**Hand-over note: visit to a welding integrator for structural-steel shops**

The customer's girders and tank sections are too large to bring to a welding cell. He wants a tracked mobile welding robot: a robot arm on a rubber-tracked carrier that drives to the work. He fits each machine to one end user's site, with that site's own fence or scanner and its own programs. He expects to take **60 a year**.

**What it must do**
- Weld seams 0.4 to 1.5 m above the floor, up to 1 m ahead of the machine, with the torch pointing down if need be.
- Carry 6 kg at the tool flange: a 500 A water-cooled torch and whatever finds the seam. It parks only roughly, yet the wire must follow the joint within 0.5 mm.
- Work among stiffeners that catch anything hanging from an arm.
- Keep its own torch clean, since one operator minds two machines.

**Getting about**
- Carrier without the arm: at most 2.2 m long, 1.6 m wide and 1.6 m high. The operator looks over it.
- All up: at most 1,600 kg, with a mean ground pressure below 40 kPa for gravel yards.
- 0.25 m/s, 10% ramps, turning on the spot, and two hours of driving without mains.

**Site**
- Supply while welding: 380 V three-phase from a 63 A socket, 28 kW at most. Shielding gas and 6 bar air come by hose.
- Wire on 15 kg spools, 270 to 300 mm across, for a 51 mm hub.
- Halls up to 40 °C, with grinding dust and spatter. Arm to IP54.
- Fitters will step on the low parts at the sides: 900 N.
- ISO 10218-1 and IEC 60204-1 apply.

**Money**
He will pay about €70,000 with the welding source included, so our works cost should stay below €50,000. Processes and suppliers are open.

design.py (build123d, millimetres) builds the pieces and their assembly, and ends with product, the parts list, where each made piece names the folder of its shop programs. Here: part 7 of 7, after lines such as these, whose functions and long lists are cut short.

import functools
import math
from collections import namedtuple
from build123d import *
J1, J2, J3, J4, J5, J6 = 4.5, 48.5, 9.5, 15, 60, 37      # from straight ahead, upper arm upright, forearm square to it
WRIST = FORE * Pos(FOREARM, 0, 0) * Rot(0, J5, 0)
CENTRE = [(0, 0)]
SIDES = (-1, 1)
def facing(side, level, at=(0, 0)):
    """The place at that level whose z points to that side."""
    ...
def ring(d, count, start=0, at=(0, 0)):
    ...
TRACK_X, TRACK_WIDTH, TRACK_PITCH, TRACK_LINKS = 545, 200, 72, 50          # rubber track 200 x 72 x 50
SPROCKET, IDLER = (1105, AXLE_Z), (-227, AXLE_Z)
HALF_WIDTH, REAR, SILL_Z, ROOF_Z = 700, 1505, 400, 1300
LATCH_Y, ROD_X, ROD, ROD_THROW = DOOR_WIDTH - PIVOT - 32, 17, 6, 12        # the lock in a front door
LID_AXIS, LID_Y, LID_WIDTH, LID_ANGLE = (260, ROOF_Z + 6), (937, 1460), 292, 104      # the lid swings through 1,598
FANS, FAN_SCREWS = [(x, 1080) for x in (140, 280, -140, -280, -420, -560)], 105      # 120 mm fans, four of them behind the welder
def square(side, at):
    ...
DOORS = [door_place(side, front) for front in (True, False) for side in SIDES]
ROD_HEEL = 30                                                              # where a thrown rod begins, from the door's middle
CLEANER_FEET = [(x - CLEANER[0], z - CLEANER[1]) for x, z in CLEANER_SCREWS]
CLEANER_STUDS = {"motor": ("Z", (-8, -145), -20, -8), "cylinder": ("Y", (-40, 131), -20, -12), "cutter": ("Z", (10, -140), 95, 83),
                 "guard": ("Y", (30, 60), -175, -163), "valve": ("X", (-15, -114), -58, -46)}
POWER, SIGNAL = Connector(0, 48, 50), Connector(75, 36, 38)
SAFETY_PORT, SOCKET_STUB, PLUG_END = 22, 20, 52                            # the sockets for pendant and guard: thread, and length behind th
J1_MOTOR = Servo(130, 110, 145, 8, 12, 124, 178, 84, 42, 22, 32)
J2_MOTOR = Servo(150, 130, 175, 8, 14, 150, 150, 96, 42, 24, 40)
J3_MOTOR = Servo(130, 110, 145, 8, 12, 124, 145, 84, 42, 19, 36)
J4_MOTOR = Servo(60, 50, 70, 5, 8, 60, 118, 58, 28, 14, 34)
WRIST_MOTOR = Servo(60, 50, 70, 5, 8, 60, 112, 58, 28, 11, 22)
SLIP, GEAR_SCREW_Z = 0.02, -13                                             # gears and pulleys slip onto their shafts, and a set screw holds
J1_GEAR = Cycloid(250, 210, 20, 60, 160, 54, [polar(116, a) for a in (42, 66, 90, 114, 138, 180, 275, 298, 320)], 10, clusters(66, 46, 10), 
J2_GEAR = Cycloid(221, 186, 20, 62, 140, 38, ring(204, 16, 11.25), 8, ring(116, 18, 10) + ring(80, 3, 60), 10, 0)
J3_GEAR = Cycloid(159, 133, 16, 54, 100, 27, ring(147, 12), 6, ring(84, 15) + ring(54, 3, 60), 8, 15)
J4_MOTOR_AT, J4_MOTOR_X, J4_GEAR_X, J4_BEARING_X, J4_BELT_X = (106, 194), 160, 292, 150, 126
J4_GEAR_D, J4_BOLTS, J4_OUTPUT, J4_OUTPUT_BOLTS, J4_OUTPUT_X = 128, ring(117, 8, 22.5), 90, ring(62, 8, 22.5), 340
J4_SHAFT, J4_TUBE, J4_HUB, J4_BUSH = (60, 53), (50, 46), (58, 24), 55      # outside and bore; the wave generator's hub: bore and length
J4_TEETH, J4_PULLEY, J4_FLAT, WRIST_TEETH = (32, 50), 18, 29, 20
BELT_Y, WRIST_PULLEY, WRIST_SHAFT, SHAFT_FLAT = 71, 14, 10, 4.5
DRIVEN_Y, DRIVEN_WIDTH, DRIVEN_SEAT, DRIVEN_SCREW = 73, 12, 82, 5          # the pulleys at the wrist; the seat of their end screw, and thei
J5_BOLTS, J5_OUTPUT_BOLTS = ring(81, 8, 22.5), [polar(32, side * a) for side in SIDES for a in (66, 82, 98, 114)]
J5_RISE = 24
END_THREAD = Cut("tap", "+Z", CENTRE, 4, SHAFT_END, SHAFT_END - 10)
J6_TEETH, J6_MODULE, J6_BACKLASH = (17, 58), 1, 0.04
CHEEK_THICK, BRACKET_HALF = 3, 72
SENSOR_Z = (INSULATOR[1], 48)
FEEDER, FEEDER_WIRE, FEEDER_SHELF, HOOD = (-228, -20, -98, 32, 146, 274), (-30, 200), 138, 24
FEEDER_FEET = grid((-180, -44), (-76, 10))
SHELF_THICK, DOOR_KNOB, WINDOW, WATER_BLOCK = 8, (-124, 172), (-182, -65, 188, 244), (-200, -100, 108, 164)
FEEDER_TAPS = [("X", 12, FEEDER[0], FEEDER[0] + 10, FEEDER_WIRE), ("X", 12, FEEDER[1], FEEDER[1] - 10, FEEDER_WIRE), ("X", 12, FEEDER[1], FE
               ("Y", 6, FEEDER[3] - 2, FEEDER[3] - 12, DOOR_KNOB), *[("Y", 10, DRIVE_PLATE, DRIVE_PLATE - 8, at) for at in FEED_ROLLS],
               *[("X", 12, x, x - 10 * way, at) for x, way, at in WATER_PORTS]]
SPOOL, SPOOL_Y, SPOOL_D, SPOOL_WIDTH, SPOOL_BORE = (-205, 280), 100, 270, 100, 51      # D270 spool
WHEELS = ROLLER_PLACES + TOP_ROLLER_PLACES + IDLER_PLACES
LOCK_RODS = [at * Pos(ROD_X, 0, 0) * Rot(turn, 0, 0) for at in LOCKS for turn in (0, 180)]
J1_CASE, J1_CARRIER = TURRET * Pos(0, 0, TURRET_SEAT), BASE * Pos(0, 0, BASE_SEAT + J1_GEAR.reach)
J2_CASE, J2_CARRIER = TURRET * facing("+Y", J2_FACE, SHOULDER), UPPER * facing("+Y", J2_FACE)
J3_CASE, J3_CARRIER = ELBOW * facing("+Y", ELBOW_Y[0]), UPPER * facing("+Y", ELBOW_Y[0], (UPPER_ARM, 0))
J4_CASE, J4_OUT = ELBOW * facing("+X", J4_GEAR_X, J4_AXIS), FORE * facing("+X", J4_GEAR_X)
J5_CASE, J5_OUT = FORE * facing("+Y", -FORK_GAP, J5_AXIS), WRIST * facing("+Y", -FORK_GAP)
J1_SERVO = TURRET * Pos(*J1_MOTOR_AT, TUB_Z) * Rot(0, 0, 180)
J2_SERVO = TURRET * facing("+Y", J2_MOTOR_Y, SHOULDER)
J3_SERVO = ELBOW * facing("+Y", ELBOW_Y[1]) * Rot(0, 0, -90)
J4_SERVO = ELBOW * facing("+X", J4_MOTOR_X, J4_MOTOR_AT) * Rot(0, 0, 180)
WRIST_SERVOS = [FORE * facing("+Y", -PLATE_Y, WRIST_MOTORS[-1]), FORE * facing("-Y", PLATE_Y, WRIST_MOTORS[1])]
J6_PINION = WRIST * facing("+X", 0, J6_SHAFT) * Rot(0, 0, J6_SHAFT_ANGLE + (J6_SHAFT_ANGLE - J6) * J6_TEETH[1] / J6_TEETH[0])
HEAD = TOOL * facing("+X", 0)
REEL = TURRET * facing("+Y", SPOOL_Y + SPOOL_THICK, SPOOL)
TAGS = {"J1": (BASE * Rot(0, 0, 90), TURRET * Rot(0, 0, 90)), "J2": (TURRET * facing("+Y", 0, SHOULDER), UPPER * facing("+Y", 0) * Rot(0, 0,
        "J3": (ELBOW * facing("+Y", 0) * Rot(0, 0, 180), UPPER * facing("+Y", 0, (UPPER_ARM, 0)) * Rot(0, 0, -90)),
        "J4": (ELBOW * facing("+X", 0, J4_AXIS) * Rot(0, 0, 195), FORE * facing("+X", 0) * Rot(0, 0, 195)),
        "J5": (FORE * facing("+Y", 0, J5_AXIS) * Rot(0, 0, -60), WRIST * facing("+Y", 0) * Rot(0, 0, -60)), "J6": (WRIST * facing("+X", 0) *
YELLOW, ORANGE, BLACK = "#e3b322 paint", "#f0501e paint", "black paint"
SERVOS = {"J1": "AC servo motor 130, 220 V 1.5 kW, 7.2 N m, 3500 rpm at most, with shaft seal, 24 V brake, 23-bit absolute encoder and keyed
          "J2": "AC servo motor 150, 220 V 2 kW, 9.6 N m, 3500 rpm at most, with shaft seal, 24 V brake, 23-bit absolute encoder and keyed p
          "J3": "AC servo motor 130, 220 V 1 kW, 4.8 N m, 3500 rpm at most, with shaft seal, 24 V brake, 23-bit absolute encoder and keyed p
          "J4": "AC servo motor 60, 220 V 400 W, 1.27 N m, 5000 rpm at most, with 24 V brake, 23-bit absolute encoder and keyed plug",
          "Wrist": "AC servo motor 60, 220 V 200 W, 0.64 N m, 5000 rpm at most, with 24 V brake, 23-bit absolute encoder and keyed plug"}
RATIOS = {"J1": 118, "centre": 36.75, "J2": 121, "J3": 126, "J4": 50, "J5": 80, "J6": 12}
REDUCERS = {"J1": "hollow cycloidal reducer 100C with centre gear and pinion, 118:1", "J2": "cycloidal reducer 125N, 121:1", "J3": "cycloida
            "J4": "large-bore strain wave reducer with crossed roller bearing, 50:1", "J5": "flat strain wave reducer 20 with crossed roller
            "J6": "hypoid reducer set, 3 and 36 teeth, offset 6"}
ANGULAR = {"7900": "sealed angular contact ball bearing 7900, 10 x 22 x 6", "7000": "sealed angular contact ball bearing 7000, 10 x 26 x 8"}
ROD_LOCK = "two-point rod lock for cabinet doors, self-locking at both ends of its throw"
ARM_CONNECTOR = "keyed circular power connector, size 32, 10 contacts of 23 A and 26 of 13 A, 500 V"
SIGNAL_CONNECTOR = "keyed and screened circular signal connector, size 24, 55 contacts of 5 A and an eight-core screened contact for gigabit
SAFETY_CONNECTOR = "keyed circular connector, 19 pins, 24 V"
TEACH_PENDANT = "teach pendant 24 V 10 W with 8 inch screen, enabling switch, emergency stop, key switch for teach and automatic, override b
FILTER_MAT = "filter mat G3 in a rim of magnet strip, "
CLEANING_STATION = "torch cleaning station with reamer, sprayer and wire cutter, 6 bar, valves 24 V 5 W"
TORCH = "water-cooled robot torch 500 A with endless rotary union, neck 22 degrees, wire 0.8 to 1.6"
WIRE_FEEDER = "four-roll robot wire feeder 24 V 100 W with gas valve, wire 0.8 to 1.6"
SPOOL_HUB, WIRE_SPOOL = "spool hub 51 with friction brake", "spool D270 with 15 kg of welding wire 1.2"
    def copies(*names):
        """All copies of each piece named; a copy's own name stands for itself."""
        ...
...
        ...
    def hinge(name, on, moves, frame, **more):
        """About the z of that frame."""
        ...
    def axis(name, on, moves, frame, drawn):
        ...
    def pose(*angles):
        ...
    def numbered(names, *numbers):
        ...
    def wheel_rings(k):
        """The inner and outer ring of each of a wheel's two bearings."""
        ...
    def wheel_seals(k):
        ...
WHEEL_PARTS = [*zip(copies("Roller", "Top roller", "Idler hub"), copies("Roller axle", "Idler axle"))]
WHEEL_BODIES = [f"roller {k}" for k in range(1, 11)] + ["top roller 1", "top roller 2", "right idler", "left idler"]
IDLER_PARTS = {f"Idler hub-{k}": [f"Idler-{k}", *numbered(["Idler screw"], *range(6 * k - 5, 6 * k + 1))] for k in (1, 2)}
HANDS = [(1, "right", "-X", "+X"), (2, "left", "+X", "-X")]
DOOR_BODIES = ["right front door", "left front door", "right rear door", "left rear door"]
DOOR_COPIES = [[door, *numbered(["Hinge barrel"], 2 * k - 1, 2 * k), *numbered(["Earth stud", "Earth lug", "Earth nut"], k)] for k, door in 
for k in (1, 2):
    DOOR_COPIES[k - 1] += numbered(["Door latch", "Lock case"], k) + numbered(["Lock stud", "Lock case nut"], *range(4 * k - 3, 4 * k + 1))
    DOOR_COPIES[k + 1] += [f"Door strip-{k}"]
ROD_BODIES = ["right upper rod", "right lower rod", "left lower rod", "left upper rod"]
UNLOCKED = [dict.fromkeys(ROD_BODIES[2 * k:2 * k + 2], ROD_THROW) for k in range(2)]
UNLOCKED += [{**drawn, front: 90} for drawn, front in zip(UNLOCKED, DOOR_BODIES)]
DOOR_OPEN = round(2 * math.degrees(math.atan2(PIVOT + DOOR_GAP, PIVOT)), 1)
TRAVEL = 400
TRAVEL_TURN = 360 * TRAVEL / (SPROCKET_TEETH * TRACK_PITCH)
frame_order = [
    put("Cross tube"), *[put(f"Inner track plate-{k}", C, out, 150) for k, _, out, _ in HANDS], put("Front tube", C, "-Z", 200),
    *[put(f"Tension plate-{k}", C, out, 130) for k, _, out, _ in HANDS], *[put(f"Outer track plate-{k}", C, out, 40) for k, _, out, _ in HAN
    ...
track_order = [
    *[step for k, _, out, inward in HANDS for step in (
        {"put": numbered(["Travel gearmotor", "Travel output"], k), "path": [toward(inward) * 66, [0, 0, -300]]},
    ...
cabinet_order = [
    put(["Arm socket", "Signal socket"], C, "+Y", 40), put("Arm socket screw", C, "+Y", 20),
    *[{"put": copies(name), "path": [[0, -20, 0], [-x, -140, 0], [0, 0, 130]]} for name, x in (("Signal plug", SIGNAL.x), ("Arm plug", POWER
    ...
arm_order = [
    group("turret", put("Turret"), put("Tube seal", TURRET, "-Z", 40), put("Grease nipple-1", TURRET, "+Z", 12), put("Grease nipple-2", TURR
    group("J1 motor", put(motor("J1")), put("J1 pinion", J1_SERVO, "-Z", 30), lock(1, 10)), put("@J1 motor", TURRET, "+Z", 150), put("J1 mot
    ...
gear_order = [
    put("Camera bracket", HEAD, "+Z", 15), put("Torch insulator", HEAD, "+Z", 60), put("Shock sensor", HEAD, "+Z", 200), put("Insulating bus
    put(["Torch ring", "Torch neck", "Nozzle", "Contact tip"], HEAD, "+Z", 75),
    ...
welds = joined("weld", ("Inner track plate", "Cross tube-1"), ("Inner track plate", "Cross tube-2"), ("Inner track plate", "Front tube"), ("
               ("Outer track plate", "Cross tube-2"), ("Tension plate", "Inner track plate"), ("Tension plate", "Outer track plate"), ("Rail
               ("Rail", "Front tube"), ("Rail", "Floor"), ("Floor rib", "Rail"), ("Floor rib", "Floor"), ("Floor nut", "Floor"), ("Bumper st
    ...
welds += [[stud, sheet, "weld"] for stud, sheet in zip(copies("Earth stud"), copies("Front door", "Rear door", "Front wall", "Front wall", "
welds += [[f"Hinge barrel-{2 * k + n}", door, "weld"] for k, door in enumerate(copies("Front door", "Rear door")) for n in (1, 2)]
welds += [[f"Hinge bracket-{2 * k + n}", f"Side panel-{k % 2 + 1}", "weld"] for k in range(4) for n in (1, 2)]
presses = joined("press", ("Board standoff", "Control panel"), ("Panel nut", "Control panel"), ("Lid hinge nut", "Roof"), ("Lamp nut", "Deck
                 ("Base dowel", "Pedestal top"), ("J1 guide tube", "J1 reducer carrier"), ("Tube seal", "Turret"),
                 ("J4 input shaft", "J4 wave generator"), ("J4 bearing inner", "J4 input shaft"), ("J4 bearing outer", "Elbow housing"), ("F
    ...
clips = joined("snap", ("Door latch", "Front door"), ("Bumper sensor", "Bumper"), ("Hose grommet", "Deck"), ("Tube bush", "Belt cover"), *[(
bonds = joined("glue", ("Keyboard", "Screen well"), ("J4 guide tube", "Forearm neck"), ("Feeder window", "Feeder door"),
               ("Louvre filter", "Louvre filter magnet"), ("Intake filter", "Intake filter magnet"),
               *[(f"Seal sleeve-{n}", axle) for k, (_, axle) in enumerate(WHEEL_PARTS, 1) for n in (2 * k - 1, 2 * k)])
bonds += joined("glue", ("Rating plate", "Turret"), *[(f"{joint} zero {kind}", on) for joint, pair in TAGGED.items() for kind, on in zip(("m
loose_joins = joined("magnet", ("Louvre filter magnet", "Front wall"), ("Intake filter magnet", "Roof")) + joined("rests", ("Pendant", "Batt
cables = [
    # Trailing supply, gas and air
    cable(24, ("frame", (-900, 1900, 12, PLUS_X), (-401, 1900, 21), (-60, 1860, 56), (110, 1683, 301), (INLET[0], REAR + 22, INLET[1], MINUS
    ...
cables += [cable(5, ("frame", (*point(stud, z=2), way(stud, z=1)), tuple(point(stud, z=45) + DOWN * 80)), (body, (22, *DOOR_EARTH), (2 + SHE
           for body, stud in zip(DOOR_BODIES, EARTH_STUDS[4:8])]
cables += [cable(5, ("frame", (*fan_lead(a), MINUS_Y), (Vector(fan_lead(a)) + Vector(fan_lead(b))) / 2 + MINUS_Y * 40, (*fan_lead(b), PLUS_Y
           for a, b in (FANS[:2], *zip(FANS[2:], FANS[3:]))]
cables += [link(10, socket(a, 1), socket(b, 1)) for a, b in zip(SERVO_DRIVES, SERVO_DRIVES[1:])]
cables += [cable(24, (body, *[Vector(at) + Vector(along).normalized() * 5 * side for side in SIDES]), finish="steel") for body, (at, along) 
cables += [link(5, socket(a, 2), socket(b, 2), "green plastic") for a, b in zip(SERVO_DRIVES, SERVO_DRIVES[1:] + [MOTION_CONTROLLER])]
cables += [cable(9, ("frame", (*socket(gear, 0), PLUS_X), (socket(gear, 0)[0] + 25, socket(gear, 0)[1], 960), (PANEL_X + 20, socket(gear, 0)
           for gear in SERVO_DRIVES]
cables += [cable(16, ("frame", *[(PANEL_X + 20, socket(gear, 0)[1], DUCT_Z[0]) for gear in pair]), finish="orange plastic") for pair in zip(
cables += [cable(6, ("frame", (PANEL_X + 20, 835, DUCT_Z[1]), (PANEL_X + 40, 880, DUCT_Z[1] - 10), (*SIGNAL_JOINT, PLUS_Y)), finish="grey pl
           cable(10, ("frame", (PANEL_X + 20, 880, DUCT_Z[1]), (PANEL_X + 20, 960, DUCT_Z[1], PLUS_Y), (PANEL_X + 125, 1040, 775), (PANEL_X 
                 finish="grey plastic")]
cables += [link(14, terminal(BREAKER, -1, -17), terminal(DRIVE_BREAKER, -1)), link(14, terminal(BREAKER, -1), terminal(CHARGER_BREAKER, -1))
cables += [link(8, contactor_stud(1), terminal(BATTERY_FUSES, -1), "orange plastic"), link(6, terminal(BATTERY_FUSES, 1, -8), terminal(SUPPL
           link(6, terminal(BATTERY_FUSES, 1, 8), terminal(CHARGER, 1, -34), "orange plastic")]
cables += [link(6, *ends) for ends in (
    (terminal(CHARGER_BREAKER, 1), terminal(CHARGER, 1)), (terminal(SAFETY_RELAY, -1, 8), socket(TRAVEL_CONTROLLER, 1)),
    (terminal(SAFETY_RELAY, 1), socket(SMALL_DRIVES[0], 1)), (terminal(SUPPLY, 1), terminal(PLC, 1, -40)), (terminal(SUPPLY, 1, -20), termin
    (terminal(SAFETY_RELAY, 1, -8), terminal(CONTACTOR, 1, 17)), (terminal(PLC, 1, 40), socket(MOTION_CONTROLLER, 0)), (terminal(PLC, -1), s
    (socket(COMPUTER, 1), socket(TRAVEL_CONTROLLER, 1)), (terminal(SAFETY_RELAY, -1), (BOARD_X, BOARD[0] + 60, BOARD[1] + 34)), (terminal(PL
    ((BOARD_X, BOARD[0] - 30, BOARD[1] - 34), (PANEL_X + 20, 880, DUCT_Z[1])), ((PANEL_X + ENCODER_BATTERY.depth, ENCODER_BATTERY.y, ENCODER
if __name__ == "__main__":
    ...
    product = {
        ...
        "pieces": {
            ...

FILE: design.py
            "Transformer": unit("three-phase transformer 380 to 220 V, 5 kVA, with 16 A secondary fuses and thermal switch", "grey paint", "steel", 52000),
            "Battery": unit("lithium iron phosphate battery 72 V 40 Ah with protection, thermistor and fuse", "dark grey paint", "steel", 29000),
            "Control panel": made("control_panel", "galvanised steel DX51D", "zinc steel"),
            "Floor screw": {"bought": "ISO4762 M8x16", "finish": "zinc steel"},
            "Large servo drive": unit("EtherCAT servo drive 3 x 220 V 2 kW, 12 A, 32 A peak, with safe torque off and built-in braking resistor of 100 W", "dark grey plastic", "ABS", 2100),
            "Small servo drive": unit("EtherCAT servo drive 220 V 400 W, 2.8 A, 10 A peak, with safe torque off", "dark grey plastic", "ABS", 950),
            "Motion controller": unit("six-axis robot controller 24 V 30 W", "light grey paint", "aluminium", 1500),
            "Computer": unit("fanless industrial PC 24 V 60 W", "aluminium", "aluminium", 3200),
            "Travel controller": unit("two-channel brushless controller 72 V 2 x 80 A with brake outputs and radio receiver", "aluminium", "aluminium", 3000),

            "Travel contactor": unit("DC contactor 72 V 200 A with mirror contact and precharge relay, coil 24 V 4 W", "black plastic", "PBT-GF30", 430),
            "Panel brace": made("panel_brace", "mild steel S235", "zinc steel"),
            "Brace screw": {"bought": "ISO4762 M6x12"},
            "Hose retractor": unit("spring retractor 80 N with 1 m of rope and a hose saddle", "black plastic", "PA6", 700),
            "Retractor screw": {"bought": "ISO4762 M6x12"},
            "Hose guide": unit("90 degree roller guide for hose to 36, radius 110, nine ball-bearing rollers", "zinc steel", "steel", 2400),
            "Arm socket": unit("flange socket of a " + ARM_CONNECTOR, "aluminium", "aluminium", 160, threads=[thread(True, 48, 4, 22)]),
            "Arm plug": unit("cable plug of a " + ARM_CONNECTOR, "aluminium", "aluminium", 240, threads=[thread(False, 48, 8, 22)]),
            "Signal socket": unit("flange socket of a " + SIGNAL_CONNECTOR, "aluminium", "aluminium", 90, threads=[thread(True, SIGNAL.shell, 4, 22)]),
            "Signal plug": unit("cable plug of a " + SIGNAL_CONNECTOR, "aluminium", "aluminium", 140, threads=[thread(False, SIGNAL.shell, 8, 22)]),
            "Arm socket screw": {"bought": "ISO4762 M4x12"},
            "Encoder battery": unit("encoder battery box 3.6 V with protection", "black plastic", "ABS", 110),
            "Panel nut": {"bought": "CLINCH M5"},
            "Panel grommet": unit("grommet strip for a slot of 150 x 44", "black rubber", "rubber EPDM", 18),
            "Panel screw": {"bought": "ISO4762 M5x10", "finish": "zinc steel"},
            "Top hat rail": unit("top-hat rail 35 x 7.5", "zinc steel", "steel", 220),
            "Rail screw": {"bought": "ISO7380 M5x8", "finish": "zinc steel"},
            "Cable duct": unit("slotted cable duct 40 x 60", "grey plastic", "PVC", 250),
            "Duct screw": {"bought": "ISO7380 M5x8", "finish": "zinc steel"},
            "Breaker": unit("circuit breaker with earth leakage trip, four poles, 400 V 63 A", "white plastic", "PC", 600),
            "Drive breaker": unit("transformer protection breaker, three poles, 400 V, set to 7.6 A", "white plastic", "PC", 380),
            "Charger breaker": unit("circuit breaker, three poles, 400 V 6 A", "white plastic", "PC", 380),
            "Contactor": unit("contactor 400 V 32 A, coil 24 V", "grey plastic", "PC", 550),
            "Safety relay": unit("configurable safety relay 24 V 5 W, ten two-channel inputs, with instant outputs and outputs delayed by 0.5 s", "yellow plastic", "PC", 300),
            "Battery fuses": unit("two-way fuse holder 10 x 38 with two fuses 250 V DC 16 A", "white plastic", "PC", 130),
            "Power supply": unit("DC converter 72 V to 24 V 25 A, isolated, with input fuse and four electronic output fuses", "aluminium", "PC", 1500),
            "PLC": unit("PLC 24 V 10 W, 24 inputs and 16 outputs", "dark grey plastic", "PC", 500),
            "Charger": unit("battery charger 380 V to 84 V 12 A, with output fuse", "aluminium", "PC", 2400),
            "End clamp": unit("snap-on end clamp for top-hat rail 35", "grey plastic", "PA6", 6),
            "Brake board": made("brake_board", "FR4", "green plastic"),
            "Board standoff": {"bought": "STANDOFF M3x10"},
            "Board screw": {"bought": "ISO4762 M3x8", "finish": "zinc steel"},
            "Side panel": made("side_panel", "steel DC01", YELLOW),
            "Front wall": made("front_wall", "steel DC01", YELLOW),
            "Roof": made("roof", "steel DC01", YELLOW),
            "Screen well": made("screen_well", "steel DC01", YELLOW),
            "Deck": made("deck", "steel DC01", YELLOW),
            "Hump": made("hump", "steel DC01", YELLOW),
            "Bumper": made("bumper", "steel DC01", YELLOW),
            "Fence": made("fence", "steel DC01", YELLOW),
            "Hump cheek": made("hump_cheek", "steel DC01", YELLOW),
            "Bumper wing": made("bumper_wing", "steel DC01", YELLOW),
            "Bumper end": made("bumper_end", "steel DC01", YELLOW),
            "Side screw": {"bought": "ISO7380 M5x12", "finish": "zinc steel"},
            "Side packer": unit("packing washer 5.3 x 12 x 3, in steps of 0.5", "zinc steel", "steel", 2),
            "Well end": made("well_end", "steel DC01", YELLOW),
            "Sill": made("sill", "mild steel S235", YELLOW),
            "Sill washer": unit("thick washer DIN 7349 M6", "zinc steel", "steel", 5),
            "Sill screw": {"bought": "ISO4762 M6x12"},
            "Louvre filter": unit(FILTER_MAT + "1296 x 505", "grey plastic", "felt", 200),
            "Louvre filter magnet": unit(FILTER_MAT + "1296 x 505", "black plastic", "ferrite magnet", 800),
            "Intake filter": unit(FILTER_MAT + "504 x 354", "grey plastic", "felt", 55),
            "Intake filter magnet": unit(FILTER_MAT + "504 x 354", "black plastic", "ferrite magnet", 380),
            "Bumper screw": {"bought": "ISO7380 M8x16", "finish": "zinc steel"},
            "Front door": made("front_door", "steel DC01", YELLOW),
            "Rear door": made("rear_door", "steel DC01", YELLOW),
            "Hinge bracket": unit("concealed weld-on hinge", YELLOW, "steel", 110),
            "Hinge barrel": unit("concealed weld-on hinge", YELLOW, "steel", 35),
            "Door latch": unit("flush snap-in swing handle with key cylinder", "black plastic", "PA6", 90),
            "Lock case": unit(ROD_LOCK, "zinc steel", "steel", 750),
            "Lock rod": unit(ROD_LOCK, "zinc steel", "steel", 80),
            "Lock stud": unit("weld stud M4 x 8", "steel", "steel", 1, threads=[thread(True, 4, 1, 8)]),
            "Lock case nut": {"bought": "ISO4032 M4"},
            "Door strip": made("door_strip", "steel DC01", YELLOW),
            "Door catch": unit("rod keeper with double magnetic door catch, 2 x 60 N", "zinc", "zinc", 300),
            "Catch stud": unit("weld stud M4 x 8", "steel", "steel", 1, threads=[thread(True, 4, 1, 8)]),
            "Catch nut": {"bought": "ISO4032 M4"},
            "Earth stud": unit("earthing weld stud M8 x 12, kept bare of paint", "copper", "steel", 6, threads=[thread(True, 8, 1, 12)]),
            "Earth lug": unit("ring lug M8", "copper", "copper", 1.3),
            "Earth nut": {"bought": "ISO4032 M8"},
            "Lid": made("lid", "steel DC01", YELLOW),
            "Lid hinge base": unit("torque hinge 6 N m", "stainless steel", "stainless steel 304", 70),
            "Lid hinge leaf": unit("torque hinge 6 N m", "stainless steel", "stainless steel 304", 50),
            "Lid hinge nut": {"bought": "CLINCH M4"},
            "Well grommet": unit("grommet 12 for a hole of 18", "black rubber", "rubber EPDM", 3),
            "Lid hinge screw": {"bought": "ISO7380 M4x8", "finish": "zinc steel"},
            "Lid stud": unit("weld stud M4 x 8", "steel", "steel", 1, threads=[thread(True, 4, 1, 8)]),
            "Lid nut": {"bought": "ISO4032 M4"},
            "Screen": unit("19 inch monitor 24 V 25 W", "black plastic", "ABS", 2900),
            "Keyboard": unit("USB keyboard 5 V", "black plastic", "ABS", 500),
            "Headlamp": unit("flush LED work lamp 24 V 18 W", "black paint", "aluminium", 330),
            "Headlamp reflector": unit("flush LED work lamp 24 V 18 W", "chrome", "PC", 30),
            "Lamp nut": {"bought": "CLINCH M4"},
            "Lamp screw": {"bought": "ISO7380 M4x12", "finish": "zinc steel"},
            "Battery hatch": made("battery_hatch", "steel DC01", YELLOW),
            "Hatch nut": {"bought": "CLINCH M5"},
            "Hatch screw": {"bought": "ISO7380 M5x8", "finish": YELLOW},
            "Bumper sensor": unit("snap-in ultrasonic distance sensor 24 V 1 W", "black plastic", "ABS", 25),
            "Antenna": unit("puck antenna 2.4 GHz with M12 stud", "black plastic", "ABS", 60, threads=[thread(True, 12, -16, 0)]),
            "Antenna nut": unit("lock nut M12", "zinc steel", "steel", 8, threads=[thread(False, 12, 0, 5)]),
            "Receiver aerial": unit("low aerial 433 MHz with M8 stud", "white plastic", "ABS", 40, threads=[thread(True, 8, -12, 0)]),
            "Aerial nut": {"bought": "ISO4032 M8"},
            "Beacon base": unit("LED beacon 24 V 3 W", "black plastic", "ABS", 160, threads=[thread(True, 4, -8, 0, at) for at in ring(66, 3, 90)]),
            "Beacon dome": unit("LED beacon 24 V 3 W", "#d8141e plastic", "PC", 90),
            "Beacon nut": {"bought": "ISO4032 M4"},
            "Blanking screw": {"bought": "ISO7380 M4x8", "finish": "zinc steel"},
            "Blanking nut": {"bought": "ISO4032 M4"},
            "Hose grommet": unit("snap-in bell-mouth bushing 42 for a hole of 56", "black plastic", "acetal (POM)", 25),
            "Cleaner body": unit(CLEANING_STATION, "#1f4f8f paint", "aluminium", 6500, threads=[thread(False, 8, 0, -16, at, "Y") for at in CLEANER_FEET] + [cleaner_thread(False, name) for name in CLEANER_STUDS]),
            "Cleaner motor": unit(CLEANING_STATION, "aluminium", "aluminium", 1400, threads=[cleaner_thread(True, "motor")]),
            "Cleaner cylinder": unit(CLEANING_STATION, "aluminium", "aluminium", 400, threads=[cleaner_thread(True, "cylinder")]),
            "Cleaner cutter": unit(CLEANING_STATION, "#f08a1c paint", "steel", 1500, threads=[cleaner_thread(True, "cutter")]),
            "Cleaner guard": unit(CLEANING_STATION, "stainless steel", "stainless steel 304", 1800, threads=[cleaner_thread(True, "guard")]),
            "Cleaner valve": unit(CLEANING_STATION, "chrome", "brass", 400, threads=[cleaner_thread(True, "valve")]),
            "Cleaner screw": {"bought": "ISO4762 M8x16", "finish": "zinc steel"},
            "Fan": unit("fan 120 x 38, 24 V 30 W, 370 m3/h free, 350 Pa shut", "black plastic", "PBT-GF30", 370, threads=tapped(square(FAN_SCREWS, (0, 0)), 4, 0, 12)),
            "Fan guard": unit("wire finger guard for a 120 fan", "chrome", "steel", 35),
            "Fan screw": {"bought": "ISO7380 M4x12", "finish": "zinc steel"},
            "Stop button": unit("emergency stop button 22 mm, two contacts, 24 V 3 A", "#d8141e plastic", "PA6", 70, threads=[thread(True, 22, -14, 0)]),
            "Pendant": unit(TEACH_PENDANT, "black plastic", "PC-ABS", 1400),
            "Pendant stop": unit(TEACH_PENDANT, "#d8141e plastic", "PA6", 15),
            "Safety socket": unit("bulkhead socket of a " + SAFETY_CONNECTOR, "chrome", "brass", 70, threads=[thread(True, SAFETY_PORT, -SOCKET_STUB, 14)]),
            "Pendant plug": unit("cable plug of a " + SAFETY_CONNECTOR, "chrome", "brass", 90, threads=[thread(False, SAFETY_PORT, 6, 14)]),
            "Isolator": unit("main switch, three poles, 400 V 63 A, with four pegs against turning", "black plastic", "PA6", 260, threads=[thread(True, 22, -14, 0)]),
            "Battery switch": unit("battery switch, two poles, 96 V 200 A, with four pegs against turning", "#d8141e plastic", "PA6", 300, threads=[thread(True, 22, -14, 0)]),
            "Regulator": unit("pressure regulator 0 to 8 bar with gauge and pressure switch", "aluminium", "aluminium", 380, threads=[thread(True, 22, 0, 14)]),
            "Switch nut": unit("lock nut M22 x 1.5", "black plastic", "PA6", 5, threads=[thread(False, 22, 0, 5)]),
            "Supply gland": unit("cable gland M40 x 1.5", "black plastic", "PA6", 60, threads=[thread(True, 40, -14, 0)]),
            "Deck gland": unit("cable gland M40 x 1.5 with an insert for five leads", "black plastic", "PA6", 60, threads=[thread(True, 40, -14, 0)]),
            "Deck gland nut": unit("lock nut M40 x 1.5", "black plastic", "PA6", 12, threads=[thread(False, 40, 0, 5)]),
            "Supply gland nut": unit("lock nut M40 x 1.5", "black plastic", "PA6", 12, threads=[thread(False, 40, 0, 5)]),
            "Hose gland": unit("cable gland M25 x 1.5 with a reducing insert", "black plastic", "PA6", 25, threads=[thread(True, 25, -14, 0)]),
            "Hose gland nut": unit("lock nut M25 x 1.5", "black plastic", "PA6", 6, threads=[thread(False, 25, 0, 5)]),
            "Base": made("base", "ductile iron", BLACK),
            "Base dowel": {"bought": "ISO2338 10x24"},
            "Base washer": {"bought": "ISO7089 M16"},
            "Base bolt": {"bought": "ISO4017 M16x45", "finish": "zinc steel"},
            "J1 reducer case": unit(REDUCERS["J1"], "steel", "steel", 5700, threads=tapped(J1_GEAR.bolts, 10, 0, -J1_GEAR.flange) + port_thread(J1_GEAR)),
            "J1 reducer carrier": unit(REDUCERS["J1"], "steel", "steel", 6650, threads=tapped(J1_GEAR.output_bolts, J1_GEAR.output_screw, -J1_GEAR.reach, 16 - J1_GEAR.reach)),
            "J1 cycloid disc": unit(REDUCERS["J1"], "steel", "steel", 1710),
            "J1 crank": unit(REDUCERS["J1"], "steel", "steel", 210),
            "J1 main bearing": unit(REDUCERS["J1"], "steel", "steel", 400),
            "J1 lip seal": unit(REDUCERS["J1"], "black rubber", "rubber NBR", 40),
            "J1 O-ring": unit(REDUCERS["J1"], "black rubber", "rubber NBR", 2),
            "J1 centre gear": unit(REDUCERS["J1"], "steel", "steel", 2300),
            "J1 pinion": unit(REDUCERS["J1"], "steel", "steel", 200, threads=hub_thread(J1_MOTOR.shaft, GEAR_SCREW_Z)),
            "J1 output screw": {"bought": "ISO4762 M10x25", "finish": "blackened steel"},
            "J1 guide tube": made("j1_guide_tube", "steel C45", "steel"),
            "Turret": made("turret", "ductile iron", ORANGE),
            "Tube seal": unit("lip seal 50 x 65 x 8", "black rubber", "rubber NBR", 20),
            "J1 buffer": unit("stop buffer 30 x 18, polyurethane on a steel core", "black rubber", "steel", 40),
            "Buffer screw": {"bought": "ISO4762 M12x25"},
            "Grease nipple": unit("grease nipple DIN 71412 A, M8", "zinc steel", "steel", 5, threads=[thread(True, 8, -6, 0)]),
            "Pack grip": unit("split strain relief bush 48 for a hose of 34", "black rubber", "rubber NBR", 40),
            "Pack grommet": unit("oval grommet 80 x 42", "black rubber", "rubber NBR", 8),
            "Loom grommet": unit("oval grommet 66 x 46", "black rubber", "rubber NBR", 7),
            "J1 case screw": {"bought": "ISO4762 M10x60", "finish": "blackened steel"},
            "J1 motor housing": unit(SERVOS["J1"], "black paint", "aluminium", 2160),
            "J1 motor winding": unit(SERVOS["J1"], "copper", "steel", 2880),
            "J1 motor rotor": unit(SERVOS["J1"], "steel", "steel", 1520),
            "J1 motor brake": unit(SERVOS["J1"], "zinc steel", "steel", 960),
            "J1 motor encoder": unit(SERVOS["J1"], "green plastic", "PC", 80),
            "J1 motor cap": unit(SERVOS["J1"], "black paint", "aluminium", 240),
            "J1 motor plug": unit(SERVOS["J1"], "black plastic", "PA6", 25),
            "J1 motor bearing": unit(SERVOS["J1"], "steel", "steel", 80),
            "J1 motor screw": {"bought": "ISO4762 M8x20", "finish": "zinc steel"},
            "Turret cover": made("turret_cover", "steel DC01", ORANGE),
            "Turret cover side": made("turret_cover_side", "steel DC01", ORANGE),
            "Turret cover screw": {"bought": "ISO7380 M5x10", "finish": ORANGE},
            "Tie mount": unit("cable tie mount with M5 insert", "black plastic", "PA6", 3, threads=[thread(False, 5, 0, 9)]),
            "J2 reducer case": unit(REDUCERS["J2"], ORANGE, "steel", 4170, threads=port_thread(J2_GEAR)),
            "J2 reducer carrier": unit(REDUCERS["J2"], "steel", "steel", 4860, threads=tapped(J2_GEAR.output_bolts, J2_GEAR.output_screw, -J2_GEAR.reach, 16 - J2_GEAR.reach)),
            "J2 cycloid disc": unit(REDUCERS["J2"], "steel", "steel", 1250),
            "J2 crank": unit(REDUCERS["J2"], "steel", "steel", 220),
            "J2 main bearing": unit(REDUCERS["J2"], "steel", "steel", 350),
            "J2 lip seal": unit(REDUCERS["J2"], "black rubber", "rubber NBR", 40),
            "J2 O-ring": unit(REDUCERS["J2"], "black rubber", "rubber NBR", 2),
            "J2 input gear": unit(REDUCERS["J2"], "steel", "steel", 250, threads=hub_thread(J2_MOTOR.shaft, GEAR_SCREW_Z)),
            "J2 case screw": {"bought": "ISO4762 M8x35", "finish": ORANGE},
            "J2 motor housing": unit(SERVOS["J2"], "black paint", "aluminium", 2700),
            "J2 motor winding": unit(SERVOS["J2"], "copper", "steel", 3600),
            "J2 motor rotor": unit(SERVOS["J2"], "steel", "steel", 1900),
            "J2 motor brake": unit(SERVOS["J2"], "zinc steel", "steel", 1200),
            "J2 motor encoder": unit(SERVOS["J2"], "green plastic", "PC", 100),
            "J2 motor cap": unit(SERVOS["J2"], "black paint", "aluminium", 300),
            "J2 motor plug": unit(SERVOS["J2"], "black plastic", "PA6", 25),
            "J2 motor bearing": unit(SERVOS["J2"], "steel", "steel", 100),
            "J2 motor screw": {"bought": "ISO4762 M8x30", "finish": "zinc steel"},
            "Upper arm": made("upper_arm", "aluminium A356", ORANGE),
            "J2 washer": unit("hardened washer ISO 7092 M10", ORANGE, "steel", 2),
            "J2 output screw": {"bought": "ISO4762 M10x50", "finish": ORANGE},
            "J3 reducer case": unit(REDUCERS["J3"], ORANGE, "steel", 1890, threads=port_thread(J3_GEAR)),
            "J3 reducer carrier": unit(REDUCERS["J3"], "steel", "steel", 2200, threads=tapped(J3_GEAR.output_bolts, J3_GEAR.output_screw, -J3_GEAR.reach, 16 - J3_GEAR.reach)),
            "J3 cycloid disc": unit(REDUCERS["J3"], "steel", "steel", 570),
            "J3 crank": unit(REDUCERS["J3"], "steel", "steel", 100),
            "J3 main bearing": unit(REDUCERS["J3"], "steel", "steel", 260),
            "J3 lip seal": unit(REDUCERS["J3"], "black rubber", "rubber NBR", 40),
            "J3 O-ring": unit(REDUCERS["J3"], "black rubber", "rubber NBR", 2),
            "J3 input gear": unit(REDUCERS["J3"], "steel", "steel", 150, threads=hub_thread(J3_MOTOR.shaft, GEAR_SCREW_Z)),
            "J3 case screw": {"bought": "ISO4762 M6x30", "finish": ORANGE},
            "J3 washer": unit("hardened washer ISO 7092 M8", ORANGE, "steel", 1.5),
            "J3 output screw": {"bought": "ISO4762 M8x40", "finish": ORANGE},
            "Elbow housing": made("elbow_housing", "aluminium A356", ORANGE),
            "J3 motor housing": unit(SERVOS["J3"], "black paint", "aluminium", 1620),
            "J3 motor winding": unit(SERVOS["J3"], "copper", "steel", 2160),
            "J3 motor rotor": unit(SERVOS["J3"], "steel", "steel", 1140),
            "J3 motor brake": unit(SERVOS["J3"], "zinc steel", "steel", 720),
            "J3 motor encoder": unit(SERVOS["J3"], "green plastic", "PC", 60),
            "J3 motor cap": unit(SERVOS["J3"], "black paint", "aluminium", 180),
            "J3 motor plug": unit(SERVOS["J3"], "black plastic", "PA6", 25),
            "J3 motor bearing": unit(SERVOS["J3"], "steel", "steel", 60),
            "J3 motor screw": {"bought": "ISO4762 M8x25", "finish": "zinc steel"},
            "Elbow gland": unit("split conduit gland M36 x 1.5", "black plastic", "PA6", 45, threads=[thread(True, 36, -14, 0)]),
            "Hand hole plug": unit("oval blanking grommet 64 x 44", ORANGE, "rubber NBR", 14),
            "Angle gland": unit("split angled conduit gland M25 x 1.5", "black plastic", "PA6", 30, threads=[thread(True, 25, -14, 0)]),
            "Work clamp": unit("work clamp 500 A", "brass", "brass", 700),
            "Conduit clip": unit("P-clip 20", "stainless steel", "stainless steel 304", 12),
            "Clip screw": {"bought": "ISO7380 M5x10", "finish": "zinc steel"},
            "J4 gear case": unit(REDUCERS["J4"], "steel", "steel", 1400),
            "J4 crossed roller bearing": unit(REDUCERS["J4"], "steel", "steel", 350),
            "J4 generator bearing": unit(REDUCERS["J4"], "steel", "steel", 130),
            "J4 lip seal": unit(REDUCERS["J4"], "black rubber", "rubber NBR", 20),
            "J4 front seal": unit(REDUCERS["J4"], "black rubber", "rubber NBR", 5),
            "Tube bush": unit("flanged clip-in plain bearing 50 x 55 x 10", "black plastic", "acetal (POM)", 7),
            "Screw plug": {"bought": "ISO4026 M8x8"},
            "J4 flexspline": unit(REDUCERS["J4"], "steel", "steel", 750, threads=tapped(J4_OUTPUT_BOLTS, 5, J4_OUTPUT_X - J4_GEAR_X, J4_OUTPUT_X - J4_GEAR_X - 11)),
            "J4 wave generator": unit(REDUCERS["J4"], "steel", "steel", 420),
            "J4 case screw": {"bought": "ISO4762 M5x25", "finish": "blackened steel"},
            "J4 input shaft": made("j4_input_shaft", "steel C45", "steel"),
            "J4 bearing inner": unit("sealed ball bearing 6812, 60 x 78 x 10", "steel", "steel", 40),
            "J4 bearing outer": unit("sealed ball bearing 6812, 60 x 78 x 10", "steel", "steel", 65),
            "J4 pulley": unit("timing pulley HTD 5M, 50 teeth, bore 60, without flanges", "aluminium", "aluminium", 95, threads=hub_thread(J4_SHAFT[0], J4_PULLEY / 2)),
            "J4 motor housing": unit(SERVOS["J4"], "aluminium", "aluminium", 460),
            "J4 motor winding": unit(SERVOS["J4"], "copper", "steel", 610),
            "J4 motor rotor": unit(SERVOS["J4"], "steel", "steel", 320),
            "J4 motor brake": unit(SERVOS["J4"], "zinc steel", "steel", 200),
            "J4 motor encoder": unit(SERVOS["J4"], "green plastic", "PC", 20),
            "J4 motor cap": unit(SERVOS["J4"], "black paint", "aluminium", 50),
            "J4 motor plug": unit(SERVOS["J4"], "black plastic", "PA6", 8),
            "J4 motor bearing": unit(SERVOS["J4"], "steel", "steel", 20),
            "J4 nut plate": made("j4_nut_plate", "mild steel S235", "zinc steel"),
            "J4 motor screw": {"bought": "ISO4762 M5x20", "finish": "blackened steel"},
            "J4 motor pulley": unit("timing pulley HTD 5M, 32 teeth, bore 14 with keyway", "aluminium", "aluminium", 85, threads=hub_thread(J4_MOTOR.shaft, J4_PULLEY / 2)),
            "J4 belt": unit("timing belt HTD 420-5M", "black rubber", "rubber CR", 22),
            "Belt cover": made("belt_cover", "aluminium 5052-H32", ORANGE),
            "Belt cover screw": {"bought": "ISO7380 M4x10", "finish": ORANGE},
            "Forearm neck": made("forearm_neck", "aluminium A356", ORANGE),
            "J4 guide tube": made("j4_guide_tube", "aluminium 6061-T6", "aluminium"),
            "J4 output screw": {"bought": "ISO4762 M5x20", "finish": "blackened steel"},
            "Fork": made("fork", "aluminium A356", ORANGE),
            "Fork dowel": {"bought": "ISO2338 6x14"},
            "Fork screw": {"bought": "ISO4762 M6x25", "finish": ORANGE},
            "Wrist motor housing": unit(SERVOS["Wrist"], "aluminium", "aluminium", 320),
            "Wrist motor winding": unit(SERVOS["Wrist"], "copper", "steel", 430),
            "Wrist motor rotor": unit(SERVOS["Wrist"], "steel", "steel", 230),
            "Wrist motor brake": unit(SERVOS["Wrist"], "zinc steel", "steel", 140),
            "Wrist motor encoder": unit(SERVOS["Wrist"], "green plastic", "PC", 10),
            "Wrist motor cap": unit(SERVOS["Wrist"], "black paint", "aluminium", 40),
            "Wrist motor plug": unit(SERVOS["Wrist"], "black plastic", "PA6", 8),
            "Wrist motor bearing": unit(SERVOS["Wrist"], "steel", "steel", 10),
            "Motor plate": made("motor_plate", "mild steel S235", "zinc steel"),
            "Wrist motor screw": {"bought": "ISO4762 M5x14", "finish": "blackened steel"},
            "Motor plate screw": {"bought": "ISO7380 M4x12", "finish": "zinc steel"},
            "Wrist motor pulley": unit("timing pulley HTD 5M, 20 teeth, bore 11 with keyway", "aluminium", "aluminium", 26, threads=hub_thread(WRIST_MOTOR.shaft, WRIST_PULLEY / 2)),
            "Wrist pulley": unit("timing pulley HTD 5M, 20 teeth, bore 10, without flanges", "aluminium", "aluminium", 18, threads=hub_thread(WRIST_SHAFT, DRIVEN_SCREW)),
            "Pulley washer": unit("shaft end washer 4.3 x 14 x 1.5", "steel", "steel", 2),
            "Pulley screw": {"bought": "ISO7380 M4x10"},
            "Wrist spacer": unit("ground spacer ring 10 x 13.5 x 2, in steps of 0.02", "steel", "steel", 1),
            "Set screw": {"bought": "ISO4026 M4x4"},
            "J5 belt": unit("timing belt HTD 600-5M-9", "black rubber", "rubber CR", 20),
            "J6 belt": unit("timing belt HTD 740-5M-9", "black rubber", "rubber CR", 25),
            "Right cheek cover": made("right_cheek_cover", "aluminium A356", ORANGE),
            "Left cheek cover": made("left_cheek_cover", "aluminium A356", ORANGE),
            "Cheek screw": {"bought": "ISO4762 M4x16", "finish": ORANGE},
            "J5 gear case": unit(REDUCERS["J5"], ORANGE, "steel", 290, threads=tapped(J5_BOLTS, 4, 0, 11)),
            "J5 crossed roller bearing": unit(REDUCERS["J5"], "steel", "steel", 80),
            "J5 flexspline": unit(REDUCERS["J5"], ORANGE, "steel", 380, threads=tapped(J5_OUTPUT_BOLTS, 4, J5_RISE, 16)),
            "J5 wave generator": unit(REDUCERS["J5"], "steel", "steel", 130),
            "J5 case screw": {"bought": "ISO4762 M4x20", "finish": "blackened steel"},
            "J5 output screw": {"bought": "ISO4762 M4x16", "finish": ORANGE},
            "J5 input shaft": made("j5_input_shaft", "steel C45", "steel"),
            "J5 bearing housing": made("j5_bearing_housing", "aluminium 6061-T6", "aluminium"),
            "J5 bearing inner": unit(ANGULAR["7900"], "steel", "steel", 3),
            "J5 bearing outer": unit(ANGULAR["7900"], "steel", "steel", 7),
            "Wrist body": made("wrist_body", "aluminium A356", ORANGE),
            "Trunnion": made("trunnion", "steel C45", "steel"),
            "Trunnion screw": {"bought": "ISO4762 M3x30"},
            "Bearing sleeve": made("bearing_sleeve", "steel C45", "steel"),
            "Cable liner": made("cable_liner", "acetal (POM)", "black plastic"),
            "Trunnion bearing inner": unit("sealed ball bearing 6808-2RS, 40 x 52 x 7, greased for life", "steel", "steel", 13),
            "Trunnion bearing outer": unit("sealed ball bearing 6808-2RS, 40 x 52 x 7, greased for life", "steel", "steel", 20),
            "Wrist bearing inner": unit(ANGULAR["7000"], "steel", "steel", 6),
            "Wrist bearing outer": unit(ANGULAR["7000"], "steel", "steel", 14),
            "J6 lip seal": unit("lip seal 35 x 42 x 4", "black rubber", "rubber NBR", 3),
            "Cap gasket": unit("flat gasket 96.5 x 107 x 0.6", "black rubber", "rubber NBR", 1),
            "Hypoid pinion": unit(REDUCERS["J6"], "steel", "steel", 22, threads=tapped(CENTRE, END_THREAD.d, END_THREAD.top, END_THREAD.bottom)),
            "Hypoid wheel": unit(REDUCERS["J6"], "steel", "steel", 56),
            "Wrist end cap": unit("sealing cap 30 x 6", ORANGE, "rubber NBR", 5),
            "J6 pinion": made("j6_pinion", "alloy steel 42CrMo4", "steel"),
            "J6 gear": made("j6_gear", "alloy steel 42CrMo4", "steel"),
            "J6 bearing inner": unit("sealed crossed roller bearing 35 x 95 x 15, through holes in both rings", "steel", "steel", 260),
            "J6 bearing outer": unit("sealed crossed roller bearing 35 x 95 x 15, through holes in both rings", "steel", "steel", 360),
            "Bearing cap": made("bearing_cap", "aluminium 6061-T6", BLACK),
            "Bearing cap screw": {"bought": "ISO7380 M4x30", "finish": "zinc steel"},
            "Tool flange": made("tool_flange", "steel C45", "blackened steel"),
            "Tool flange screw": {"bought": "ISO4762 M4x30", "finish": "blackened steel"},
            "Tool dowel": {"bought": "ISO2338 4x16"},
            "Torch insulator": made("torch_insulator", "acetal (POM)", "black plastic"),
            "Camera bracket": made("camera_bracket", "stainless steel 304", "stainless steel"),
            "Shock sensor": unit("torch mount with shock sensor 24 V", BLACK, "aluminium", 520, threads=[thread(False, 36, SENSOR_Z[1], SENSOR_Z[1] - 14)]),
            "Insulating bush": unit("insulating cup bush M4, 20 long", "black plastic", "PBT-GF30", 0.7),
            "Torch screw": {"bought": "ISO4762 M4x35", "finish": "blackened steel"},
            "Torch ring": unit(TORCH, "aluminium", "aluminium", 45),
            "Torch neck": unit(TORCH, "black rubber", "brass", 1410, threads=[thread(True, 36, SENSOR_Z[1] - 12, SENSOR_Z[1]), neck_thread(True, 20, 0), neck_thread(False, 8, 4)]),
            "Nozzle": unit(TORCH, "#4a3a34 paint", "copper", 110, threads=[thread(False, 20, 0, 14)]),
            "Contact tip": unit(TORCH, "brass", "brass", 45, threads=[thread(True, 8, 4, 14)]),
            "Camera cheek": made("camera_cheek", "stainless steel 304", "stainless steel"),
            "Camera cheek screw": {"bought": "ISO7380 M4x8", "finish": "zinc steel"},
            "Camera": unit("3D seam camera 24 V 12 W, gigabit Ethernet, 300 to 800 mm", "#8a2470 paint", "aluminium", 850, threads=[thread(False, 5, side * BRACKET_HALF, side * (BRACKET_HALF - 10), (-10, z), "X") for side in SIDES for z in (-32, 4)]),
            "Camera screw": {"bought": "ISO7380 M5x10", "finish": "zinc steel"},
            "Feeder bracket": made("feeder_bracket", "mild steel S235", BLACK),
            "Feeder bracket screw": {"bought": "ISO4762 M8x20", "finish": "blackened steel"},
            "Feeder case": unit(WIRE_FEEDER, "#2a2d33 paint", "steel", 4900, threads=tapped(FEEDER_FEET, 6, FEEDER_SHELF, FEEDER_SHELF + 11) + [thread(False, d, start, end, at, axis) for axis, d, start, end, at in FEEDER_TAPS]),
            "Feeder door": unit(WIRE_FEEDER, "#1f5aa6 paint", "steel", 450, threads=[thread(True, 6, FEEDER[3] - 10, FEEDER[3] - 2, DOOR_KNOB, "Y")]),
            "Feeder window": unit(WIRE_FEEDER, "clear", "PC", 15),
            "Feed roll": unit(WIRE_FEEDER, "steel", "steel", 100, threads=[thread(True, 10, -8, 0)]),
            "Gas valve": unit(WIRE_FEEDER, "brass", "brass", 100, threads=[thread(True, 12, -8, 0)]),
            "Torch socket": unit(WIRE_FEEDER, "chrome", "brass", 160, threads=[thread(True, 12, -8, 0)]),
            "Liner coupling": unit(WIRE_FEEDER, "black plastic", "PA6", 15, threads=[thread(True, 12, -8, 0)]),
            "Hot water coupling": unit(WIRE_FEEDER, "#c8302a plastic", "brass", 35, threads=[thread(True, 12, -8, 0)]),
            "Cold water coupling": unit(WIRE_FEEDER, "#2a4fa0 plastic", "brass", 35, threads=[thread(True, 12, -8, 0)]),
            "Feeder screw": {"bought": "ISO4762 M6x16", "finish": "blackened steel"},
            "Spool bracket": made("spool_bracket", "mild steel S235", BLACK),
            "Spool bracket screw": {"bought": "ISO4762 M8x20", "finish": "blackened steel"},
            "Spool guard": unit("spool guard 330", "clear", "PC", 330),
            "Spool spindle": unit(SPOOL_HUB, "black plastic", "steel", 600, threads=[thread(False, 12, 2, 28)]),
            "Spool hub": unit(SPOOL_HUB, "black plastic", "PA6", 220, threads=[thread(True, SPOOL_BORE, 14 + SPOOL_WIDTH, 26 + SPOOL_WIDTH)]),
            "Spool knob": unit("hand nut of the spool hub", "black plastic", "PA6", 45, threads=[thread(False, SPOOL_BORE, 14 + SPOOL_WIDTH, 26 + SPOOL_WIDTH)]),
            "Spool bolt": {"bought": "ISO4017 M12x30", "finish": "zinc steel"},
            "Spool": unit(WIRE_SPOOL, "black plastic", "PS", 700),
            "Wire coil": unit(WIRE_SPOOL, "copper", "steel", 15000),
            "Liner socket": unit("liner socket M16", "black plastic", "PA6", 25, threads=[thread(True, 16, -20, 0)]),
            "Liner nut": unit("lock nut M16", "black plastic", "PA6", 4, threads=[thread(False, 16, 0, 5)]),
            **{f"{joint} zero {kind}": unit(f"self-adhesive index tag, {joint} {kind}", BLACK, "aluminium", 0.4) for joint in TAGS for kind in ("mark", "pointer")},
            "Rating plate": unit("self-adhesive rating plate 54 x 40", "aluminium", "aluminium", 6),
        },
        "bodies": {
            "frame": [],
            "right sprocket": copies("Travel output-1", "Sprocket-1", "Sprocket screw-1", "Sprocket screw-2", "Sprocket screw-3", "Sprocket screw-4", "Sprocket screw-5", "Sprocket screw-6",
                "Sprocket screw-7", "Sprocket screw-8"),
            "left sprocket": copies("Travel output-2", "Sprocket-2", "Sprocket screw-9", "Sprocket screw-10", "Sprocket screw-11", "Sprocket screw-12", "Sprocket screw-13",
                "Sprocket screw-14", "Sprocket screw-15", "Sprocket screw-16"),
            **{body: [shell, *[outer for _, outer in wheel_rings(k)], *wheel_seals(k), *IDLER_PARTS.get(shell, [])] for k, (body, (shell, _)) in enumerate(zip(WHEEL_BODIES, WHEEL_PARTS), 1)},
            **dict(zip(DOOR_BODIES, DOOR_COPIES)),
            **{body: [f"Lock rod-{k}"] for k, body in enumerate(ROD_BODIES, 1)},
            "lid": copies("Lid", "Lid hinge leaf", "Lid stud", "Lid nut", "Screen"),
            "turret": copies("J1 reducer case", "J1 main bearing", "J1 lip seal", "J1 O-ring", "Turret", "Tube seal", "J1 case screw", "J1 motor housing", "J1 motor winding",
                "J1 motor brake", "J1 motor encoder", "J1 motor cap", "J1 motor plug", "J1 motor bearing", "J1 motor screw", "Turret cover", "Turret cover side", "Turret cover screw",
                "J2 reducer case", "J2 main bearing", "J2 lip seal", "J2 O-ring", "J2 case screw", "J2 motor housing", "J2 motor winding", "J2 motor brake",
                "J2 motor encoder", "J2 motor cap", "J2 motor plug", "J2 motor bearing", "J2 motor screw", "Angle gland", "Conduit clip-4", "Clip screw-4", "Spool bracket",
                "Spool bracket screw", "Spool guard", "Spool spindle", "Spool bolt", "Liner socket", "Liner nut", "Grease nipple-1", "Grease nipple-2", "Screw plug-4", "Screw plug-5", "Pack grip", "Tie mount",
                "Pack grommet", "Loom grommet", "Rating plate", "J1 zero pointer", "J2 zero mark"),
            "J1 centre gear": copies("J1 centre gear"),
            "J1 rotor": copies("J1 pinion", "J1 motor rotor", "Set screw-1"),
            "upper arm": copies("J2 reducer carrier", "J2 cycloid disc", "J2 crank", "Upper arm", "J2 washer", "J2 output screw", "J3 reducer carrier", "J3 cycloid disc", "J3 crank",
                "J3 washer", "J3 output screw", "Conduit clip-1", "Conduit clip-2", "Conduit clip-3", "Clip screw-1", "Clip screw-2", "Clip screw-3",
                "J2 zero pointer", "J3 zero pointer"),
            "J2 rotor": copies("J2 input gear", "J2 motor rotor", "Set screw-2"),

            "elbow": copies("J3 reducer case", "J3 main bearing", "J3 lip seal", "J3 O-ring", "J3 case screw", "Elbow housing", "J3 motor housing", "J3 motor winding",
                "J3 motor brake", "J3 motor encoder", "J3 motor cap", "J3 motor plug", "J3 motor bearing", "J3 motor screw", "Elbow gland", "J4 gear case", "J4 crossed roller bearing",
                "J4 generator bearing", "J4 lip seal", "Tube bush", "Grease nipple-3", "Hand hole plug", *numbered(["Screw plug"], 2, 3, 6), "J3 zero mark", "J4 zero mark", *numbered(["Conduit clip", "Clip screw"], 5, 6),
                "J4 case screw", "J4 bearing outer", "J4 motor housing", "J4 motor winding", "J4 motor brake", "J4 motor encoder", "J4 motor cap", "J4 motor plug", "J4 motor bearing",
                "J4 nut plate", "J4 motor screw", "J4 belt", "Belt cover", "Belt cover screw", "Feeder bracket", "Feeder bracket screw", "Feeder case", "Feeder door",
                "Feeder window", "Feed roll", "Gas valve", "Torch socket", "Liner coupling", "Hot water coupling", "Cold water coupling", "Feeder screw"),
            "J3 rotor": copies("J3 input gear", "J3 motor rotor", "Set screw-3"),
            "forearm": copies("J4 flexspline", "J4 front seal", "Forearm neck", "J4 guide tube", "J4 output screw", "Fork", "Fork dowel", "Fork screw", "Wrist motor housing", "Wrist motor winding",
                "Wrist motor brake", "Wrist motor encoder", "Wrist motor cap", "Wrist motor plug", "Wrist motor bearing", "Motor plate", "Wrist motor screw", "Motor plate screw", "J5 belt",
                "J6 belt", "Right cheek cover", "Left cheek cover", "Cheek screw", "J5 gear case", "J5 crossed roller bearing", "J5 case screw", "J5 bearing outer",
                "J5 bearing housing", "Trunnion bearing outer", "J4 zero pointer", "J5 zero mark"),
            "J4 input": copies("J4 wave generator", "J4 input shaft", "J4 bearing inner", "J4 pulley", "Set screw-5"),
            "J4 rotor": copies("J4 motor rotor", "J4 motor pulley", "Set screw-4"),
            "J5 rotor": copies("Wrist motor rotor-1", "Wrist motor pulley-1", "Set screw-6"),
            "J6 rotor": copies("Wrist motor rotor-2", "Wrist motor pulley-2", "Set screw-7"),
            "J5 input": copies("Wrist pulley-1", "Set screw-8", "J5 wave generator", "J5 input shaft", "J5 bearing inner", "Wrist spacer-1", "Wrist spacer-2", "Pulley washer-1", "Pulley screw-1"),
            "J6 input": copies("Wrist pulley-2", "Set screw-9", "Wrist bearing inner-1", "Wrist bearing inner-2", "Hypoid pinion", "Wrist spacer-3", "Wrist spacer-4", "Pulley washer-2", "Pulley screw-2"),
            "wrist": copies("J5 flexspline", "J5 output screw", "Wrist body", "Trunnion", "Trunnion screw", "Cable liner", "Trunnion bearing inner", "Wrist bearing outer", "Wrist end cap", "J6 bearing outer",
                "Bearing cap", "Bearing cap screw", "J6 lip seal", "Cap gasket", "J5 zero pointer", "J6 zero mark"),
            "J6 shaft": copies("Wrist bearing inner-3", "Wrist bearing inner-4", "Hypoid wheel", "Bearing sleeve", "J6 pinion", "Wrist spacer-5", "Wrist spacer-6"),
            "tool": copies("J6 gear", "J6 bearing inner", "Tool flange", "Tool flange screw", "Tool dowel", "Torch insulator", "Camera bracket", "Shock sensor", "Insulating bush",
                "Torch screw", "Torch ring", "Torch neck", "Nozzle", "Contact tip", "Conduit clip-7", "Clip screw-7", "Camera cheek", "Camera cheek screw", "Camera", "Camera screw", "J6 zero pointer"),
            "spool": copies("Spool hub", "Spool knob", "Spool", "Wire coil"),
        },
        "joins": welds + presses + clips + bonds + loose_joins,
        # The controller ends the ranges of J1 to J6. J1 has a buffer behind its limits; J2 and J3 still lack theirs, and whether the upper arm's free bosses can seat J2's is to be worked out.
        "joints": [
            axis("J1", "frame", "turret", J1_CASE, J1), axis("J2", "turret", "upper arm", J2_CASE, J2), axis("J3", "upper arm", "elbow", J3_CASE * Rot(180, 0, 0), J3),
            axis("J4", "elbow", "forearm", J4_CASE, J4), axis("J5", "forearm", "wrist", J5_CASE, J5), axis("J6", "wrist", "tool", HEAD * Pos(0, 0, -16), J6),
            hinge("J1 centre gear", "turret", "J1 centre gear", J1_CASE),
            hinge("J1 rotor", "turret", "J1 rotor", J1_SERVO), hinge("J2 rotor", "turret", "J2 rotor", J2_SERVO), hinge("J3 rotor", "elbow", "J3 rotor", J3_SERVO),
            hinge("J4 input", "elbow", "J4 input", J4_CASE), hinge("J4 rotor", "elbow", "J4 rotor", J4_SERVO),
            hinge("J5 input", "forearm", "J5 input", J5_CASE), hinge("J5 rotor", "forearm", "J5 rotor", WRIST_SERVOS[0]),
            hinge("J6 shaft", "wrist", "J6 shaft", J6_PINION * Pos(0, 0, 50)), hinge("J6 input", "wrist", "J6 input", WRIST * facing("+Y", 60)), hinge("J6 rotor", "forearm", "J6 rotor", WRIST_SERVOS[1]),
            *[hinge(f"{hand} track", "frame", f"{hand} sprocket", facing("+X", side * TRACK_X, SPROCKET)) for side, (_, hand, _, _) in zip(SIDES, HANDS)],
            *[hinge(body, "frame", body, facing("+X", at.position.X, (at.position.Y, at.position.Z))) for body, at in zip(WHEEL_BODIES, WHEELS)],
            *[hinge(body, "frame", body, at, range=[0, DOOR_OPEN], after=UNLOCKED[k], holds_by=[door, f"Door catch-{k % 2 + 1}"]) for k, (body, at, door) in enumerate(zip(DOOR_BODIES, DOORS, copies("Front door", "Rear door")))],
            *[{"name": body, "type": "slide", "on": DOOR_BODIES[k // 2], "moves": body, "at": point(at, z=ROD_HEEL), "axis": way(at, z=-1), "range": [0, ROD_THROW],
               "holds_by": [f"Lock case-{k // 2 + 1}", f"Lock rod-{k + 1}"]} for k, (body, at) in enumerate(zip(ROD_BODIES, LOCK_RODS))],
            hinge("lid", "frame", "lid", facing("+Y", sum(LID_Y) / 2, LID_AXIS), range=[0, LID_ANGLE], holds_by=["Lid hinge base-1", "Lid hinge leaf-1"]),
            hinge("spool", "turret", "spool", REEL, holds_by=["Spool spindle-1", "Spool hub-1"])],
        "stops": [*[stop for k, (body, door) in enumerate(zip(DOOR_BODIES, copies("Front door", "Rear door"))) for stop in (
            {"joint": body, "at": 0, "between": [door, f"Door catch-{k % 2 + 1}"]}, {"joint": body, "at": DOOR_OPEN, "between": [door, f"Side panel-{k % 2 + 1}"]})],
            *[{"joint": body, "at": end, "between": [f"Lock rod-{k + 1}", f"Lock case-{k // 2 + 1}"]} for k, body in enumerate(ROD_BODIES) for end in (0, ROD_THROW)],
            {"joint": "lid", "at": 0, "between": ["Lid-1", "Roof-1"]}, {"joint": "lid", "at": LID_ANGLE, "between": ["Lid-1", "Roof-1"]}],
        "couples": [
            {"follows": "J1 centre gear", "drive": "J1", "ratio": -RATIOS["centre"], "between": ["J1 centre gear-1", "J1 crank-1"], "unit": True},
            {"follows": "J1 rotor", "drive": "J1 centre gear", "ratio": -RATIOS["J1"] / RATIOS["centre"], "between": ["J1 pinion-1", "J1 centre gear-1"], "unit": True},
            {"follows": "J2 rotor", "drive": "J2", "ratio": RATIOS["J2"], "between": ["J2 input gear-1", "J2 crank-1"], "unit": True},
            {"follows": "J3 rotor", "drive": "J3", "ratio": RATIOS["J3"], "between": ["J3 input gear-1", "J3 crank-1"], "unit": True},
            {"follows": "J4 input", "drive": "J4", "ratio": -RATIOS["J4"], "between": ["J4 wave generator-1", "J4 flexspline-1"], "unit": True},
            {"follows": "J4 rotor", "drive": "J4 input", "between": ["J4 motor pulley-1", "J4 pulley-1"], "belt": "J4 belt-1"},
            {"follows": "J5 input", "drive": "J5", "ratio": -RATIOS["J5"], "between": ["J5 wave generator-1", "J5 flexspline-1"], "unit": True},
            {"follows": "J5 rotor", "drive": "J5 input", "between": ["Wrist motor pulley-1", "Wrist pulley-1"], "belt": "J5 belt-1"},
            {"follows": "J6 shaft", "drive": "J6", "ratio": -J6_TEETH[1] / J6_TEETH[0], "between": ["J6 pinion-1", "J6 gear-1"]},
            {"follows": "J6 input", "drive": "J6 shaft", "ratio": RATIOS["J6"], "between": ["Hypoid pinion-1", "Hypoid wheel-1"], "unit": True},
            {"follows": "J6 rotor", "drive": "J6 input", "between": ["Wrist motor pulley-2", "Wrist pulley-2"], "belt": "J6 belt-1"},
            *[{"follows": f"{hand} idler", "drive": f"{hand} track", "between": [f"Idler-{k}", f"Sprocket-{k}"], "belt": f"Track-{k}"} for k, hand, _, _ in HANDS]],
        "rolls": {"along": [0, -1, 0], "wheels": []},
        # Rated torque is the motor's through its gearing, less losses, or the reducer's if that is lower.
        "drives": [
            {"joint": "J1", "by": ["J1 motor winding-1", "J1 motor rotor-1"], "rated": 720, "peak": 2100, "speed": 168, "brake": True},
            {"joint": "J2", "by": ["J2 motor winding-1", "J2 motor rotor-1"], "rated": 980, "peak": 2900, "speed": 148, "brake": True},
            {"joint": "J3", "by": ["J3 motor winding-1", "J3 motor rotor-1"], "rated": 410, "peak": 1030, "speed": 148, "brake": True},
            {"joint": "J4", "by": ["J4 motor winding-1", "J4 motor rotor-1"], "rated": 55, "peak": 150, "speed": 300, "brake": True},
            {"joint": "J5", "by": ["Wrist motor winding-1", "Wrist motor rotor-1"], "rated": 34, "peak": 74, "speed": 240, "brake": True},
            {"joint": "J6", "by": ["Wrist motor winding-2", "Wrist motor rotor-2"], "rated": 18, "peak": 40, "speed": 520, "brake": True, "with": "J5"},
            *[{"joint": f"{hand} track", "by": numbered(["Travel gearmotor", "Travel output"], k), "rated": 680, "peak": 1400, "speed": 110, "brake": True} for k, hand, _, _ in HANDS]],
        "tools": [{"on": "Tool flange-1", "at": HEAD.position, "payload_kg": 6}],
        "cables": cables,
        "order": frame_order + track_order + cabinet_order + arm_order + gear_order,
        "show": [
            {"light": True, "move": pose(6.7, 2, 3.3, 1, -0.2, 6.2), "seconds": 0.7, "steady": True},
            {"move": pose(13.1, 5.7, 9.6, 1.6, 0.9, 12.7), "seconds": 0.7, "steady": True},
            {"move": pose(19, 11.7, 19.7, 1.7, 3.4, 19.5), "seconds": 0.7, "steady": True},
            {"light": False, "move": pose(19, -60, -10, 40, -20, 60), "seconds": 1},
            {"move": pose(-142.5, -84, -25.7, -15, 27, -37), "seconds": 1.5},
            {"move": pose(-142.5, -93, -49, -15, 13, -37), "seconds": 0.6},
            {"move": pose(-142.5, -84, -25.7, -15, 27, -37), "seconds": 0.5},
            {"move": pose(-J1, -70, -35, -J4, 0, -J6), "seconds": 1.3},
            {"move": {"roll": TRAVEL, "right track": TRAVEL_TURN, "left track": TRAVEL_TURN}, "seconds": 1.5}],
        "spec": {"grams": 1_400_000, "size": [2 * HALF_WIDTH, None, None], "volts": 380, "watts": 28000,
                 "loads": [{"on": "Tool flange-1", "newtons": 60}, {"on": "Track guard-1", "newtons": 900}]},
    }
